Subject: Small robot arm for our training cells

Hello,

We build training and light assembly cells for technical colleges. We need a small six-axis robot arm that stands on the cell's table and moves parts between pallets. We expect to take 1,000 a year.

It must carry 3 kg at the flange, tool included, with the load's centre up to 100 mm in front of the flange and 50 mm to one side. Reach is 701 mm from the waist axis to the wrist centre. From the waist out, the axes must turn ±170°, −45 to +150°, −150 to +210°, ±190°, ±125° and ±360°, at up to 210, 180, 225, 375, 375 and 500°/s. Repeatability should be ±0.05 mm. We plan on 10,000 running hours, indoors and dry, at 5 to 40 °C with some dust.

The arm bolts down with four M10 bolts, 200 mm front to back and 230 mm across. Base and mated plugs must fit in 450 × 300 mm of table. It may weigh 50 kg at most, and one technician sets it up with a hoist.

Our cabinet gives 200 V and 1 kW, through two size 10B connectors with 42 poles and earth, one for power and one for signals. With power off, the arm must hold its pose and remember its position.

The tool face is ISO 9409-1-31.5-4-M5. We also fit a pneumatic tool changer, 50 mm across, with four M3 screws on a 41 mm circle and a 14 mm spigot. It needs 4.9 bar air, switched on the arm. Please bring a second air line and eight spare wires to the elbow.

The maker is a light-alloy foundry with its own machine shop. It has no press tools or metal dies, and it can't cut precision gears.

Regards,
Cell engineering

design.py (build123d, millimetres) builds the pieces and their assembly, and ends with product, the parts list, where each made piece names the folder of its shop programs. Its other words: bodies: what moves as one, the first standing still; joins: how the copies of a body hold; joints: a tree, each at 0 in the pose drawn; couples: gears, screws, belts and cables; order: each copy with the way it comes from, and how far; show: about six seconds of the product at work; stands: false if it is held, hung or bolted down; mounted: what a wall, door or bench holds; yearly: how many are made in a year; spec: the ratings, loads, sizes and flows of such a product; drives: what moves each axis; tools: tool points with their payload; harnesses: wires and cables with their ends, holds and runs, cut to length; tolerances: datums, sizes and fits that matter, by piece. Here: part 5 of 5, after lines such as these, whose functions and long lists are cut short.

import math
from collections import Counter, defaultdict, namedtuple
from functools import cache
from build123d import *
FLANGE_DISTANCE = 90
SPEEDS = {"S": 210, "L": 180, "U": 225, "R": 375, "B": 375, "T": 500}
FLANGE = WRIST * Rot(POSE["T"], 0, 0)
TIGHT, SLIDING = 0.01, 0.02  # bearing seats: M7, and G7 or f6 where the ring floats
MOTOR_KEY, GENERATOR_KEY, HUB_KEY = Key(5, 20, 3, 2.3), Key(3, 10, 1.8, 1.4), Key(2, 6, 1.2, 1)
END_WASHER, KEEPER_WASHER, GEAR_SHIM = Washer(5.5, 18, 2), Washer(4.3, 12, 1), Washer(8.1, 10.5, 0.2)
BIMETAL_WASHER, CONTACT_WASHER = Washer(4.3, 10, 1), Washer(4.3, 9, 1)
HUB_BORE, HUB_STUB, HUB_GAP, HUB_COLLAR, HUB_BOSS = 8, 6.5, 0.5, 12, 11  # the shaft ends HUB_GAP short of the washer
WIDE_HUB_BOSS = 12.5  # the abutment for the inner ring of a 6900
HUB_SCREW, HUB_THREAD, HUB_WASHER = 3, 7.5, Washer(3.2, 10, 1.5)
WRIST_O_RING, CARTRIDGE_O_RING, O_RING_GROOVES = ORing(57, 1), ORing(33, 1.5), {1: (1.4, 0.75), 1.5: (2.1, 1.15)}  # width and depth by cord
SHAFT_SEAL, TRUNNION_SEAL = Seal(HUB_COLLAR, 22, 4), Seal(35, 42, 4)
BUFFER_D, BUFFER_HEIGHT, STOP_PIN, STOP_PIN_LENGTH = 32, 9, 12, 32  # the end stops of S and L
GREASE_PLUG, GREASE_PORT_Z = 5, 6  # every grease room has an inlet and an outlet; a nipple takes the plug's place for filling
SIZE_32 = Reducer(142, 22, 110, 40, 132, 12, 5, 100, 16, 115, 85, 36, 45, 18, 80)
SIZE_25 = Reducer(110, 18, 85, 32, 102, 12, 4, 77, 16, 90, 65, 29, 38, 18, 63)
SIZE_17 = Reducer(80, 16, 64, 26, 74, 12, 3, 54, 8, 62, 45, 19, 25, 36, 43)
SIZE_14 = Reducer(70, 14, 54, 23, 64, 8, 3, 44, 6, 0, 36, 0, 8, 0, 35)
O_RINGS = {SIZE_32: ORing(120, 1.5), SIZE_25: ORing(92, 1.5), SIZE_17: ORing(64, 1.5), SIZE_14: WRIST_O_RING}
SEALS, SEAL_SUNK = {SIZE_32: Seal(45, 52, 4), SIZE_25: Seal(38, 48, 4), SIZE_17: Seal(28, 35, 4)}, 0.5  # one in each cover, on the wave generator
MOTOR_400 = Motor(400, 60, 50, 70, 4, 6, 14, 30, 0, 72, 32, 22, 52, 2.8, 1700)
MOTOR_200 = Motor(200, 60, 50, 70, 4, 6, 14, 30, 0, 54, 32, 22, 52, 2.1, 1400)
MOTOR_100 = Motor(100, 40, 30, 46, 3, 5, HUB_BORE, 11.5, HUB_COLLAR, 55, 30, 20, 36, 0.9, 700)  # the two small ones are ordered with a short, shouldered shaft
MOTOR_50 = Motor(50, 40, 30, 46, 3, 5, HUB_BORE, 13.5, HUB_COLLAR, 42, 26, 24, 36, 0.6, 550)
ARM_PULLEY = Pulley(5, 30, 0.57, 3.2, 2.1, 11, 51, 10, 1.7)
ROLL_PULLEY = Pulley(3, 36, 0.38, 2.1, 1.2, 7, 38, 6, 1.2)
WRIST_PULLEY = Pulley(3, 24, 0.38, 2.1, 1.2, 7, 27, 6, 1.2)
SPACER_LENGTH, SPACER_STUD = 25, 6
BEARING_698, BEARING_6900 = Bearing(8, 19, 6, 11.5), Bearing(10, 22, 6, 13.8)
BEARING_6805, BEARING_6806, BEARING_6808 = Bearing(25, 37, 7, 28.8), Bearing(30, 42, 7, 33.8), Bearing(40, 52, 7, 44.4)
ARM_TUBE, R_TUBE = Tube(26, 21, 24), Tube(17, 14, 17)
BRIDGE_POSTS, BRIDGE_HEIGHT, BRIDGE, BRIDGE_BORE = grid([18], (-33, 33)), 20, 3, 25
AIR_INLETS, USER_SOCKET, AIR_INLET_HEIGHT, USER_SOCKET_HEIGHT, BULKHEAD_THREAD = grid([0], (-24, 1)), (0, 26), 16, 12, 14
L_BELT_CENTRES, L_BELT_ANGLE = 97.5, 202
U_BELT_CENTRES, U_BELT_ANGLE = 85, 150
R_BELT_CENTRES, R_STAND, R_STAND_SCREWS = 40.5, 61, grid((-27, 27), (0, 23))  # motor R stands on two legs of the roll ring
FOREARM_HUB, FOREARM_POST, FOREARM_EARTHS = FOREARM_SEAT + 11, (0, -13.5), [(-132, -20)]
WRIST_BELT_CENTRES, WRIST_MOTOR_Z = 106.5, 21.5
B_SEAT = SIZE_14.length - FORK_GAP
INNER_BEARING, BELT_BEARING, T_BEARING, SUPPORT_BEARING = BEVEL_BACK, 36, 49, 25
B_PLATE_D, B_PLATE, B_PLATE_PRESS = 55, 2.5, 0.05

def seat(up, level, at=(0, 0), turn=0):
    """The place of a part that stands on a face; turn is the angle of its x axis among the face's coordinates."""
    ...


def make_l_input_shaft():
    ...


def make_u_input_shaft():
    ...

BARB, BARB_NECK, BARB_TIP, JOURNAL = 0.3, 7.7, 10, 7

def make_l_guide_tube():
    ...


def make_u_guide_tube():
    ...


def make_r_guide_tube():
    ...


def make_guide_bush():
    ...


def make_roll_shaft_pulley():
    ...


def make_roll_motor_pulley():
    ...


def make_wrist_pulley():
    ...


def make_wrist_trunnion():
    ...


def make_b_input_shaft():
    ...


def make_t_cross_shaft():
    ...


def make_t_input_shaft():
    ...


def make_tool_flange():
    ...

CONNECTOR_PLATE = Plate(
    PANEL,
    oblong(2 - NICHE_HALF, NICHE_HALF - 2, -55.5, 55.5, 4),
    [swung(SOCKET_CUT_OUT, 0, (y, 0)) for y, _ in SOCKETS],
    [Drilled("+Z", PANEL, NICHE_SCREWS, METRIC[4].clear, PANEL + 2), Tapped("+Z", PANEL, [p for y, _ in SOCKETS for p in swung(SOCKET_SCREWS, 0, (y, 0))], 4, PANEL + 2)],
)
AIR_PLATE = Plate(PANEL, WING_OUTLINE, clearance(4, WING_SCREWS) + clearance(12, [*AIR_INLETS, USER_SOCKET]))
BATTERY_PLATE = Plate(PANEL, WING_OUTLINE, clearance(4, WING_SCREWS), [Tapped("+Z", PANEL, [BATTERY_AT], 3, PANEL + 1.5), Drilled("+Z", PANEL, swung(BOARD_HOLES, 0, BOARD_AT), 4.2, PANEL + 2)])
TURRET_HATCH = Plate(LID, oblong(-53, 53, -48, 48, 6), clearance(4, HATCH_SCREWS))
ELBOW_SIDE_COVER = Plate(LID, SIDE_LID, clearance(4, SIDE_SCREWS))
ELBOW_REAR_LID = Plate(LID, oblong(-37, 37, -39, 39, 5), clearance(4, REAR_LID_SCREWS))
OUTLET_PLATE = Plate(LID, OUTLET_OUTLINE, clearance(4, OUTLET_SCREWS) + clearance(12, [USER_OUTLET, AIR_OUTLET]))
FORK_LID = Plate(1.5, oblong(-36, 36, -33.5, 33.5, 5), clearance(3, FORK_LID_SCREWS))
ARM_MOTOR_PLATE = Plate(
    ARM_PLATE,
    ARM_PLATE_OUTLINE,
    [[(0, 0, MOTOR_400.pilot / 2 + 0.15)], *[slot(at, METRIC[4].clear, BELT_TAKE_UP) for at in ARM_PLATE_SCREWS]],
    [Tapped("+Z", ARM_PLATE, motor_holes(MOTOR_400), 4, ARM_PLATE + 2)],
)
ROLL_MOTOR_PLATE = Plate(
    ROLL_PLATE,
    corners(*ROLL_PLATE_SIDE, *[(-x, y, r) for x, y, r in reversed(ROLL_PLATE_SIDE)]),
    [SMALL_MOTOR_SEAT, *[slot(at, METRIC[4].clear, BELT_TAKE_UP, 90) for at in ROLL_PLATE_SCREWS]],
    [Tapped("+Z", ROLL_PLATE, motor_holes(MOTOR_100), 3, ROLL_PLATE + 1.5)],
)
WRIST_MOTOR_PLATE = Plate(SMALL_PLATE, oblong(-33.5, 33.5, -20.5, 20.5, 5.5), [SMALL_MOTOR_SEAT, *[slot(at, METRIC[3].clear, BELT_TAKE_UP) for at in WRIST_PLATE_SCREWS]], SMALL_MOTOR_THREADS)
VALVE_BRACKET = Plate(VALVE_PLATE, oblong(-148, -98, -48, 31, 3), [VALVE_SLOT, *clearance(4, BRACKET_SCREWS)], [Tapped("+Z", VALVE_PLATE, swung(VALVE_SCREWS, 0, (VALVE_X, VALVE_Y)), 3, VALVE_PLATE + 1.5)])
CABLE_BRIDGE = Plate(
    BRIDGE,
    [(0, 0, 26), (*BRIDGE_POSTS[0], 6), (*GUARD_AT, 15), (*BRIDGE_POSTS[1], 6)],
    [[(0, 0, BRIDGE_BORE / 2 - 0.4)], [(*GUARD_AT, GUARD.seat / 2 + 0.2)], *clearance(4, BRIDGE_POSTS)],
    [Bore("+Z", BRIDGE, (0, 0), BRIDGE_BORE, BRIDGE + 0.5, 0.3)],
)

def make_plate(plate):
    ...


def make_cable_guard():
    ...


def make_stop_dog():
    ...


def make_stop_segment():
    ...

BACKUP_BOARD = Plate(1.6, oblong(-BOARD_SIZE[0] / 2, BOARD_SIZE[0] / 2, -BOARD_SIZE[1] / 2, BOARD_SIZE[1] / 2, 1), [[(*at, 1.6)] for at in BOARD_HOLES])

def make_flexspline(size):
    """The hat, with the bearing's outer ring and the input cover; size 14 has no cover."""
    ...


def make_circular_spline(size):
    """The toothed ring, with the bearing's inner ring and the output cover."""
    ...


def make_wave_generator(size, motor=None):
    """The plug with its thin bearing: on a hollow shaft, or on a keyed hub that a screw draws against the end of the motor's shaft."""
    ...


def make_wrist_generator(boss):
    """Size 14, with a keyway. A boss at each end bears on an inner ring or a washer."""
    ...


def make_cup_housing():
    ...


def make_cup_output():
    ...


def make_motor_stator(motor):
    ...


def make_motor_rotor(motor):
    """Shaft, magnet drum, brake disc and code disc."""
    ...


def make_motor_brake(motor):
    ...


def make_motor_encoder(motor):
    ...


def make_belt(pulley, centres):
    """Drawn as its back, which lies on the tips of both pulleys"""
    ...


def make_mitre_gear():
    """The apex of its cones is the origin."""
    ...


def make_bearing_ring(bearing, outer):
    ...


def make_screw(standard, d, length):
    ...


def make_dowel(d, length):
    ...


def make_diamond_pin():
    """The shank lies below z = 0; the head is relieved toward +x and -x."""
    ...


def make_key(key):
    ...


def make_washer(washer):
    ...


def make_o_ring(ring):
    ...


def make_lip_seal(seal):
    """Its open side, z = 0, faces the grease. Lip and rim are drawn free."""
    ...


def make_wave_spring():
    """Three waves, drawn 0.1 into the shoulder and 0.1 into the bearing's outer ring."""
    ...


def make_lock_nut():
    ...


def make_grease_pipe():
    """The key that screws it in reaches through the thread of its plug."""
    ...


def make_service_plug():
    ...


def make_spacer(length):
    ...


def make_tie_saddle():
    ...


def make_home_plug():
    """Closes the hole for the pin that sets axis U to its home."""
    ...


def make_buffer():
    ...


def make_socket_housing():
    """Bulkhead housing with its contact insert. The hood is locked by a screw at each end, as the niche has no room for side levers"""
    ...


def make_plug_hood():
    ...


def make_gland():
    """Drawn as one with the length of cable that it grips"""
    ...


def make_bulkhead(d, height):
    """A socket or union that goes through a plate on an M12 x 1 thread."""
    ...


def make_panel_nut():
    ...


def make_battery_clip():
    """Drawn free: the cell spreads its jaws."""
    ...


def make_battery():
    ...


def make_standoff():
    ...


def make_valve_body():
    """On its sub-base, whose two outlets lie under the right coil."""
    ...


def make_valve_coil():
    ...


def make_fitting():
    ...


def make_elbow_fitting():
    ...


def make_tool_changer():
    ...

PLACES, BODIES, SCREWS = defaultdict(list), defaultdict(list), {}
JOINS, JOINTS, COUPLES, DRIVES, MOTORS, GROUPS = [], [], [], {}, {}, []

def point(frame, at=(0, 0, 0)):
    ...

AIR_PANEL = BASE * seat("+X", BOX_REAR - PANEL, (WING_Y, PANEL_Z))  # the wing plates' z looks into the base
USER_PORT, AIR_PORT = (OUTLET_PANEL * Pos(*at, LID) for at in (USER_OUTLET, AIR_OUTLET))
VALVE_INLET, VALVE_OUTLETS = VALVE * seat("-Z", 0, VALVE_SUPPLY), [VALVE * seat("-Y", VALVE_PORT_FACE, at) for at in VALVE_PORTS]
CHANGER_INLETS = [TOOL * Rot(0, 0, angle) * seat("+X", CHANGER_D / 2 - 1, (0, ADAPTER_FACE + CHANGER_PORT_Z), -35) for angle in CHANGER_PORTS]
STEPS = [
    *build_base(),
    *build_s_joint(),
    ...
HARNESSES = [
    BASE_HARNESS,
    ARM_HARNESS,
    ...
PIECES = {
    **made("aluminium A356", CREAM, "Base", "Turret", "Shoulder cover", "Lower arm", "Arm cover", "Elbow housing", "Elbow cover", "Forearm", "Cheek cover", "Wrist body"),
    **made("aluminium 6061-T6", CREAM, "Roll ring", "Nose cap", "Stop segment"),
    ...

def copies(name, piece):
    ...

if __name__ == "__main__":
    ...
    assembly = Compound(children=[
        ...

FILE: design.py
        *copies("Roll shaft pulley", make_roll_shaft_pulley()),  # Roll shaft pulley
        *copies("Roll motor pulley", make_roll_motor_pulley()),  # Roll motor pulley
        *copies("Wrist pulley", make_wrist_pulley()),  # Wrist pulley
        *copies("L input shaft", make_l_input_shaft()),  # L input shaft
        *copies("U input shaft", make_u_input_shaft()),  # U input shaft
        *copies("Wrist trunnion", make_wrist_trunnion()),  # Wrist trunnion
        *copies("B input shaft", make_b_input_shaft()),  # B input shaft
        *copies("T cross shaft", make_t_cross_shaft()),  # T cross shaft
        *copies("T input shaft", make_t_input_shaft()),  # T input shaft
        *copies("Tool flange", make_tool_flange()),  # Tool flange
        *copies("Stop dog", make_stop_dog()),  # Stop dog
        *copies("Stop segment", make_stop_segment()),  # Stop segment
        *copies("Cable guard", make_cable_guard()),  # Cable guard
        *copies("Cable bridge", make_plate(CABLE_BRIDGE)),  # Cable bridge
        *copies("L guide tube", make_l_guide_tube()),  # L guide tube
        *copies("U guide tube", make_u_guide_tube()),  # U guide tube
        *copies("R guide tube", make_r_guide_tube()),  # R guide tube
        *copies("Guide bush", make_guide_bush()),  # Guide bush
        *copies("Connector plate", make_plate(CONNECTOR_PLATE)),  # Connector plate
        *copies("Air plate", make_plate(AIR_PLATE)),  # Air plate
        *copies("Battery plate", make_plate(BATTERY_PLATE)),  # Battery plate
        *copies("Turret hatch", make_plate(TURRET_HATCH)),  # Turret hatch
        *copies("Elbow side cover", make_plate(ELBOW_SIDE_COVER)),  # Elbow side cover
        *copies("Elbow rear lid", make_plate(ELBOW_REAR_LID)),  # Elbow rear lid
        *copies("Outlet plate", make_plate(OUTLET_PLATE)),  # Outlet plate
        *copies("Fork lid", make_plate(FORK_LID)),  # Fork lid
        *copies("Arm motor plate", make_plate(ARM_MOTOR_PLATE)),  # Arm motor plate
        *copies("Roll motor plate", make_plate(ROLL_MOTOR_PLATE)),  # Roll motor plate
        *copies("Wrist motor plate", make_plate(WRIST_MOTOR_PLATE)),  # Wrist motor plate
        *copies("Valve bracket", make_plate(VALVE_BRACKET)),  # Valve bracket
        *copies("Backup board", make_plate(BACKUP_BOARD)),  # Backup board
        *copies("Reducer 32 flexspline", make_flexspline(SIZE_32)),  # Reducer 32 flexspline
        *copies("Reducer 32 circular spline", make_circular_spline(SIZE_32)),  # Reducer 32 circular spline
        *copies("Reducer 32 wave generator with hub", make_wave_generator(SIZE_32, MOTOR_400)),  # Reducer 32 wave generator with hub
        *copies("Reducer 32 hollow wave generator", make_wave_generator(SIZE_32)),  # Reducer 32 hollow wave generator
        *copies("Reducer 25 flexspline", make_flexspline(SIZE_25)),  # Reducer 25 flexspline
        *copies("Reducer 25 circular spline", make_circular_spline(SIZE_25)),  # Reducer 25 circular spline
        *copies("Reducer 25 hollow wave generator", make_wave_generator(SIZE_25)),  # Reducer 25 hollow wave generator
        *copies("Reducer 17 flexspline", make_flexspline(SIZE_17)),  # Reducer 17 flexspline
        *copies("Reducer 17 circular spline", make_circular_spline(SIZE_17)),  # Reducer 17 circular spline
        *copies("Reducer 17 hollow wave generator", make_wave_generator(SIZE_17)),  # Reducer 17 hollow wave generator
        *copies("Reducer 14 flexspline", make_flexspline(SIZE_14)),  # Reducer 14 flexspline
        *copies("Reducer 14 circular spline", make_circular_spline(SIZE_14)),  # Reducer 14 circular spline
        *copies("Reducer 14 wave generator", make_wrist_generator(WIDE_HUB_BOSS)),  # Reducer 14 wave generator
        *copies("Reducer T circular spline", make_cup_housing()),  # Reducer T circular spline
        *copies("Reducer T flexspline", make_cup_output()),  # Reducer T flexspline
        *copies("Reducer T wave generator", make_wrist_generator(HUB_BOSS)),  # Reducer T wave generator
        *copies("Motor 400 W stator", make_motor_stator(MOTOR_400)),  # Motor 400 W stator
        *copies("Motor 400 W rotor", make_motor_rotor(MOTOR_400)),  # Motor 400 W rotor
        *copies("Motor 400 W brake", make_motor_brake(MOTOR_400)),  # Motor 400 W brake
        *copies("Motor 400 W encoder", make_motor_encoder(MOTOR_400)),  # Motor 400 W encoder
        *copies("Motor 200 W stator", make_motor_stator(MOTOR_200)),  # Motor 200 W stator
        *copies("Motor 200 W rotor", make_motor_rotor(MOTOR_200)),  # Motor 200 W rotor
        *copies("Motor 200 W brake", make_motor_brake(MOTOR_200)),  # Motor 200 W brake
        *copies("Motor 200 W encoder", make_motor_encoder(MOTOR_200)),  # Motor 200 W encoder
        *copies("Motor 100 W stator", make_motor_stator(MOTOR_100)),  # Motor 100 W stator
        *copies("Motor 100 W rotor", make_motor_rotor(MOTOR_100)),  # Motor 100 W rotor
        *copies("Motor 100 W brake", make_motor_brake(MOTOR_100)),  # Motor 100 W brake
        *copies("Motor 100 W encoder", make_motor_encoder(MOTOR_100)),  # Motor 100 W encoder
        *copies("Motor 50 W stator", make_motor_stator(MOTOR_50)),  # Motor 50 W stator
        *copies("Motor 50 W rotor", make_motor_rotor(MOTOR_50)),  # Motor 50 W rotor
        *copies("Motor 50 W brake", make_motor_brake(MOTOR_50)),  # Motor 50 W brake
        *copies("Motor 50 W encoder", make_motor_encoder(MOTOR_50)),  # Motor 50 W encoder
        *copies("Belt 345-5M", make_belt(ARM_PULLEY, L_BELT_CENTRES)),  # Belt 345-5M

        *copies("Belt 320-5M", make_belt(ARM_PULLEY, U_BELT_CENTRES)),  # Belt 320-5M
        *copies("Belt 189-3M", make_belt(ROLL_PULLEY, R_BELT_CENTRES)),  # Belt 189-3M
        *copies("Belt 285-3M", make_belt(WRIST_PULLEY, WRIST_BELT_CENTRES)),  # Belt 285-3M
        *copies("Mitre gear", make_mitre_gear()),  # Mitre gear
        *copies("Bearing 698 outer ring", make_bearing_ring(BEARING_698, outer=True)),  # Bearing 698 outer ring
        *copies("Bearing 698 inner ring", make_bearing_ring(BEARING_698, outer=False)),  # Bearing 698 inner ring
        *copies("Bearing 6900 outer ring", make_bearing_ring(BEARING_6900, outer=True)),  # Bearing 6900 outer ring
        *copies("Bearing 6900 inner ring", make_bearing_ring(BEARING_6900, outer=False)),  # Bearing 6900 inner ring
        *copies("Bearing 6806 outer ring", make_bearing_ring(BEARING_6806, outer=True)),  # Bearing 6806 outer ring
        *copies("Bearing 6806 inner ring", make_bearing_ring(BEARING_6806, outer=False)),  # Bearing 6806 inner ring
        *copies("Bearing 6805 outer ring", make_bearing_ring(BEARING_6805, outer=True)),  # Bearing 6805 outer ring
        *copies("Bearing 6805 inner ring", make_bearing_ring(BEARING_6805, outer=False)),  # Bearing 6805 inner ring
        *copies("Bearing 6808 outer ring", make_bearing_ring(BEARING_6808, outer=True)),  # Bearing 6808 outer ring
        *copies("Bearing 6808 inner ring", make_bearing_ring(BEARING_6808, outer=False)),  # Bearing 6808 inner ring
        *copies("O-ring 120", make_o_ring(O_RINGS[SIZE_32])),  # O-ring 120
        *copies("O-ring 92", make_o_ring(O_RINGS[SIZE_25])),  # O-ring 92
        *copies("O-ring 64", make_o_ring(O_RINGS[SIZE_17])),  # O-ring 64
        *copies("O-ring 57", make_o_ring(WRIST_O_RING)),  # O-ring 57
        *copies("O-ring 33", make_o_ring(CARTRIDGE_O_RING)),  # O-ring 33
        *copies("Lip seal 45", make_lip_seal(SEALS[SIZE_32])),  # Lip seal 45
        *copies("Lip seal 38", make_lip_seal(SEALS[SIZE_25])),  # Lip seal 38
        *copies("Lip seal 28", make_lip_seal(SEALS[SIZE_17])),  # Lip seal 28
        *copies("Lip seal 35", make_lip_seal(TRUNNION_SEAL)),  # Lip seal 35
        *copies("Lip seal 12", make_lip_seal(SHAFT_SEAL)),  # Lip seal 12
        *copies("Wave spring", make_wave_spring()),  # Wave spring
        *copies("Lock nut", make_lock_nut()),  # Lock nut
        *copies("Diamond pin", make_diamond_pin()),  # Diamond pin
        *copies("Dowel 5x12", make_dowel(5, 12)),  # Dowel 5x12
        *copies("Home plug", make_home_plug()),  # Home plug
        *copies("Standoff", make_standoff()),  # Standoff
        *copies("Spacer", make_spacer(SPACER_LENGTH)),  # Spacer
        *copies("Bridge spacer", make_spacer(BRIDGE_HEIGHT)),  # Bridge spacer
        *copies("Key 5x20", make_key(MOTOR_KEY)),  # Key 5x20
        *copies("Key 3x10", make_key(GENERATOR_KEY)),  # Key 3x10
        *copies("Key 2x6", make_key(HUB_KEY)),  # Key 2x6
        *copies("Hub washer", make_washer(HUB_WASHER)),  # Hub washer
        *copies("End washer", make_washer(END_WASHER)),  # End washer
        *copies("Keeper washer", make_washer(KEEPER_WASHER)),  # Keeper washer
        *copies("Bimetal washer", make_washer(BIMETAL_WASHER)),  # Bimetal washer
        *copies("Contact washer", make_washer(CONTACT_WASHER)),  # Contact washer
        *copies("Gear shim", make_washer(GEAR_SHIM)),  # Gear shim
        *copies("Grease plug", make_screw("ISO4026", GREASE_PLUG, GREASE_PLUG)),  # Grease plug
        *copies("Grease pipe", make_grease_pipe()),  # Grease pipe
        *copies("Service plug", make_service_plug()),  # Service plug
        *copies("Stop pin", make_dowel(STOP_PIN + TIGHT, STOP_PIN_LENGTH)),  # Stop pin
        *copies("Tie saddle", make_tie_saddle()),  # Tie saddle
        *copies("Stop buffer", make_buffer()),  # Stop buffer
        *copies("Socket housing", make_socket_housing()),  # Socket housing
        *copies("Plug hood", make_plug_hood()),  # Plug hood
        *copies("Cable gland", make_gland()),  # Cable gland
        *copies("Air inlet", make_bulkhead(12, AIR_INLET_HEIGHT)),  # Air inlet
        *copies("User socket", make_bulkhead(14, USER_SOCKET_HEIGHT)),  # User socket
        *copies("Air outlet", make_bulkhead(12, AIR_INLET_HEIGHT)),  # Air outlet
        *copies("User outlet", make_bulkhead(14, USER_SOCKET_HEIGHT)),  # User outlet
        *copies("Panel nut", make_panel_nut()),  # Panel nut
        *copies("Battery", make_battery()),  # Battery
        *copies("Battery clip", make_battery_clip()),  # Battery clip
        *copies("Valve body", make_valve_body()),  # Valve body
        *copies("Valve coil", make_valve_coil()),  # Valve coil
        *copies("Fitting", make_fitting()),  # Fitting
        *copies("Elbow fitting", make_elbow_fitting()),  # Elbow fitting
        *copies("Tool changer", make_tool_changer()),  # Tool changer
        *copies("Set screw M4x6", make_screw("ISO4026", 4, 6)),  # Set screw M4x6
        *copies("Cap screw M3x8", make_screw("ISO4762", 3, 8)),  # Cap screw M3x8
        *copies("Cap screw M3x10", make_screw("ISO4762", 3, 10)),  # Cap screw M3x10
        *copies("Cap screw M3x14", make_screw("ISO4762", 3, 14)),  # Cap screw M3x14
        *copies("Cap screw M3x16", make_screw("ISO4762", 3, 16)),  # Cap screw M3x16
        *copies("Cap screw M3x20", make_screw("ISO4762", 3, 20)),  # Cap screw M3x20
        *copies("Cap screw M3x22", make_screw("ISO4762", 3, 22)),  # Cap screw M3x22
        *copies("Cap screw M3x25", make_screw("ISO4762", 3, 25)),  # Cap screw M3x25
        *copies("Cap screw M3x30", make_screw("ISO4762", 3, 30)),  # Cap screw M3x30
        *copies("Cap screw M4x8", make_screw("ISO4762", 4, 8)),  # Cap screw M4x8
        *copies("Cap screw M4x10", make_screw("ISO4762", 4, 10)),  # Cap screw M4x10
        *copies("Cap screw M4x12", make_screw("ISO4762", 4, 12)),  # Cap screw M4x12
        *copies("Cap screw M4x14", make_screw("ISO4762", 4, 14)),  # Cap screw M4x14
        *copies("Cap screw M4x16", make_screw("ISO4762", 4, 16)),  # Cap screw M4x16
        *copies("Cap screw M4x20", make_screw("ISO4762", 4, 20)),  # Cap screw M4x20
        *copies("Cap screw M4x25", make_screw("ISO4762", 4, 25)),  # Cap screw M4x25
        *copies("Cap screw M5x10", make_screw("ISO4762", 5, 10)),  # Cap screw M5x10
        *copies("Cap screw M5x16", make_screw("ISO4762", 5, 16)),  # Cap screw M5x16
        *copies("Cap screw M5x20", make_screw("ISO4762", 5, 20)),  # Cap screw M5x20
        *copies("Cap screw M5x30", make_screw("ISO4762", 5, 30)),  # Cap screw M5x30
        *copies("Cap screw M5x40", make_screw("ISO4762", 5, 40)),  # Cap screw M5x40
        *copies("Cap screw M6x16", make_screw("ISO4762", 6, 16)),  # Cap screw M6x16
        *copies("Button screw M3x5", make_screw("ISO7380", 3, 5)),  # Button screw M3x5
        *copies("Button screw M3x8", make_screw("ISO7380", 3, 8)),  # Button screw M3x8
        *copies("Button screw M4x8", make_screw("ISO7380", 4, 8)),  # Button screw M4x8
        *copies("Button screw M4x10", make_screw("ISO7380", 4, 10)),  # Button screw M4x10
        *copies("Button screw M5x6", make_screw("ISO7380", 5, 6)),  # Button screw M5x6
    ])

# Rated and peak torque at each joint: the motor's, less the drag of the lip seals, times the ratio, times 0.7, and no more than the reducer bears.
# The seals take 0.09 N m on S and L, 0.07 on U, 0.035 on R and 0.004 on B and T.
TORQUES = {"S": (100, 315), "L": (100, 315), "U": (48, 155), "R": (16, 43), "B": (8.6, 23), "T": (5.4, 16)}
# From the inlets in the base to the valve and to the elbow's outlet, and from the valve's two outlets to the tool changer.
AIR_ENDS = [*zip([AIR_PANEL * seat("-Z", 0, at) for at in AIR_INLETS], (VALVE_INLET, AIR_PORT)), *zip(VALVE_OUTLETS, CHANGER_INLETS)]
AIR_WAYS = [{"of": "air", "bar": 4.9, "in": point(start, (0, 0, 1)), "out": point(end, (0, 0, 1)), "bore": 2} for start, end in AIR_ENDS]
# The press fits of the R guide tube (H7/s6) and of the B bearing plate (H7/p6), and the seat of the wrist's support bearing.
TOLERANCES = {
    "Forearm": {"features": [{"at": [FOREARM_HUB - 3, R_TUBE.seat / 2, 0], "size": "H7"}]},
    "R guide tube": {"features": [{"at": [R_TUBE.seat / 2, 0, BARB_TIP / 2], "size": "h6"}]},
    "Wrist body": {"features": [{"at": [0, y, d / 2], "size": "H7"} for y, d in ((B_SEAT + B_PLATE / 2, B_PLATE_D), (SUPPORT_BEARING + BEARING_6806.width / 2, BEARING_6806.outer))]},
    "B bearing plate": {"features": [{"at": [B_PLATE_D / 2, 0, -B_SEAT - B_PLATE / 2], "size": "h6"}]},
}
product = {
    "name": "Six-axis bench robot, 3 kg payload",
    "yearly": 1000,
    "pieces": PIECES,
    "bodies": BODIES,
    "joins": JOINS,
    "joints": JOINTS,
    "couples": COUPLES,
    "drives": [{"joint": axis, "by": DRIVES[axis], "rated": rated, "peak": peak, "speed": SPEEDS[axis], "brake": True, **({"with": "B"} if axis == "T" else {})} for axis, (rated, peak) in TORQUES.items()],
    "tools": [{"on": "Tool flange-1", "at": point(FLANGE, (FLANGE_DISTANCE, 0, 0)), "payload_kg": 3}],
    "harnesses": HARNESSES,
    "tolerances": TOLERANCES,
    "order": [*GROUPS, *STEPS],
    "show": [
        {"move": {"L": 17, "U": 2, "B": 15}, "seconds": 0.8},
        {"move": {"L": -20, "U": 10, "B": -30}, "seconds": 1},
        {"move": {"S": -45, "L": -30, "U": 35, "R": 90, "B": 100, "T": 180}, "seconds": 1.4},
        {"move": {"S": -90, "L": 0, "U": 0, "R": 0, "B": 0, "T": 90}, "seconds": 1.2},
        {"move": {"L": 17, "U": 2, "B": 15}, "seconds": 0.7},
        {"move": {"S": 0, "L": 0, "U": 0, "B": 0, "T": 0}, "seconds": 1.2},
    ],
    "stands": False,
    "mounted": ["Base-1"],  # by four M10 bolts, which belong to the table and are left out
    "spec": {"grams": 45000, "volts": 200, "watts": 1000, "mates": [["Tool flange-1", "PCD 31.5"]], "flows": AIR_WAYS},
}
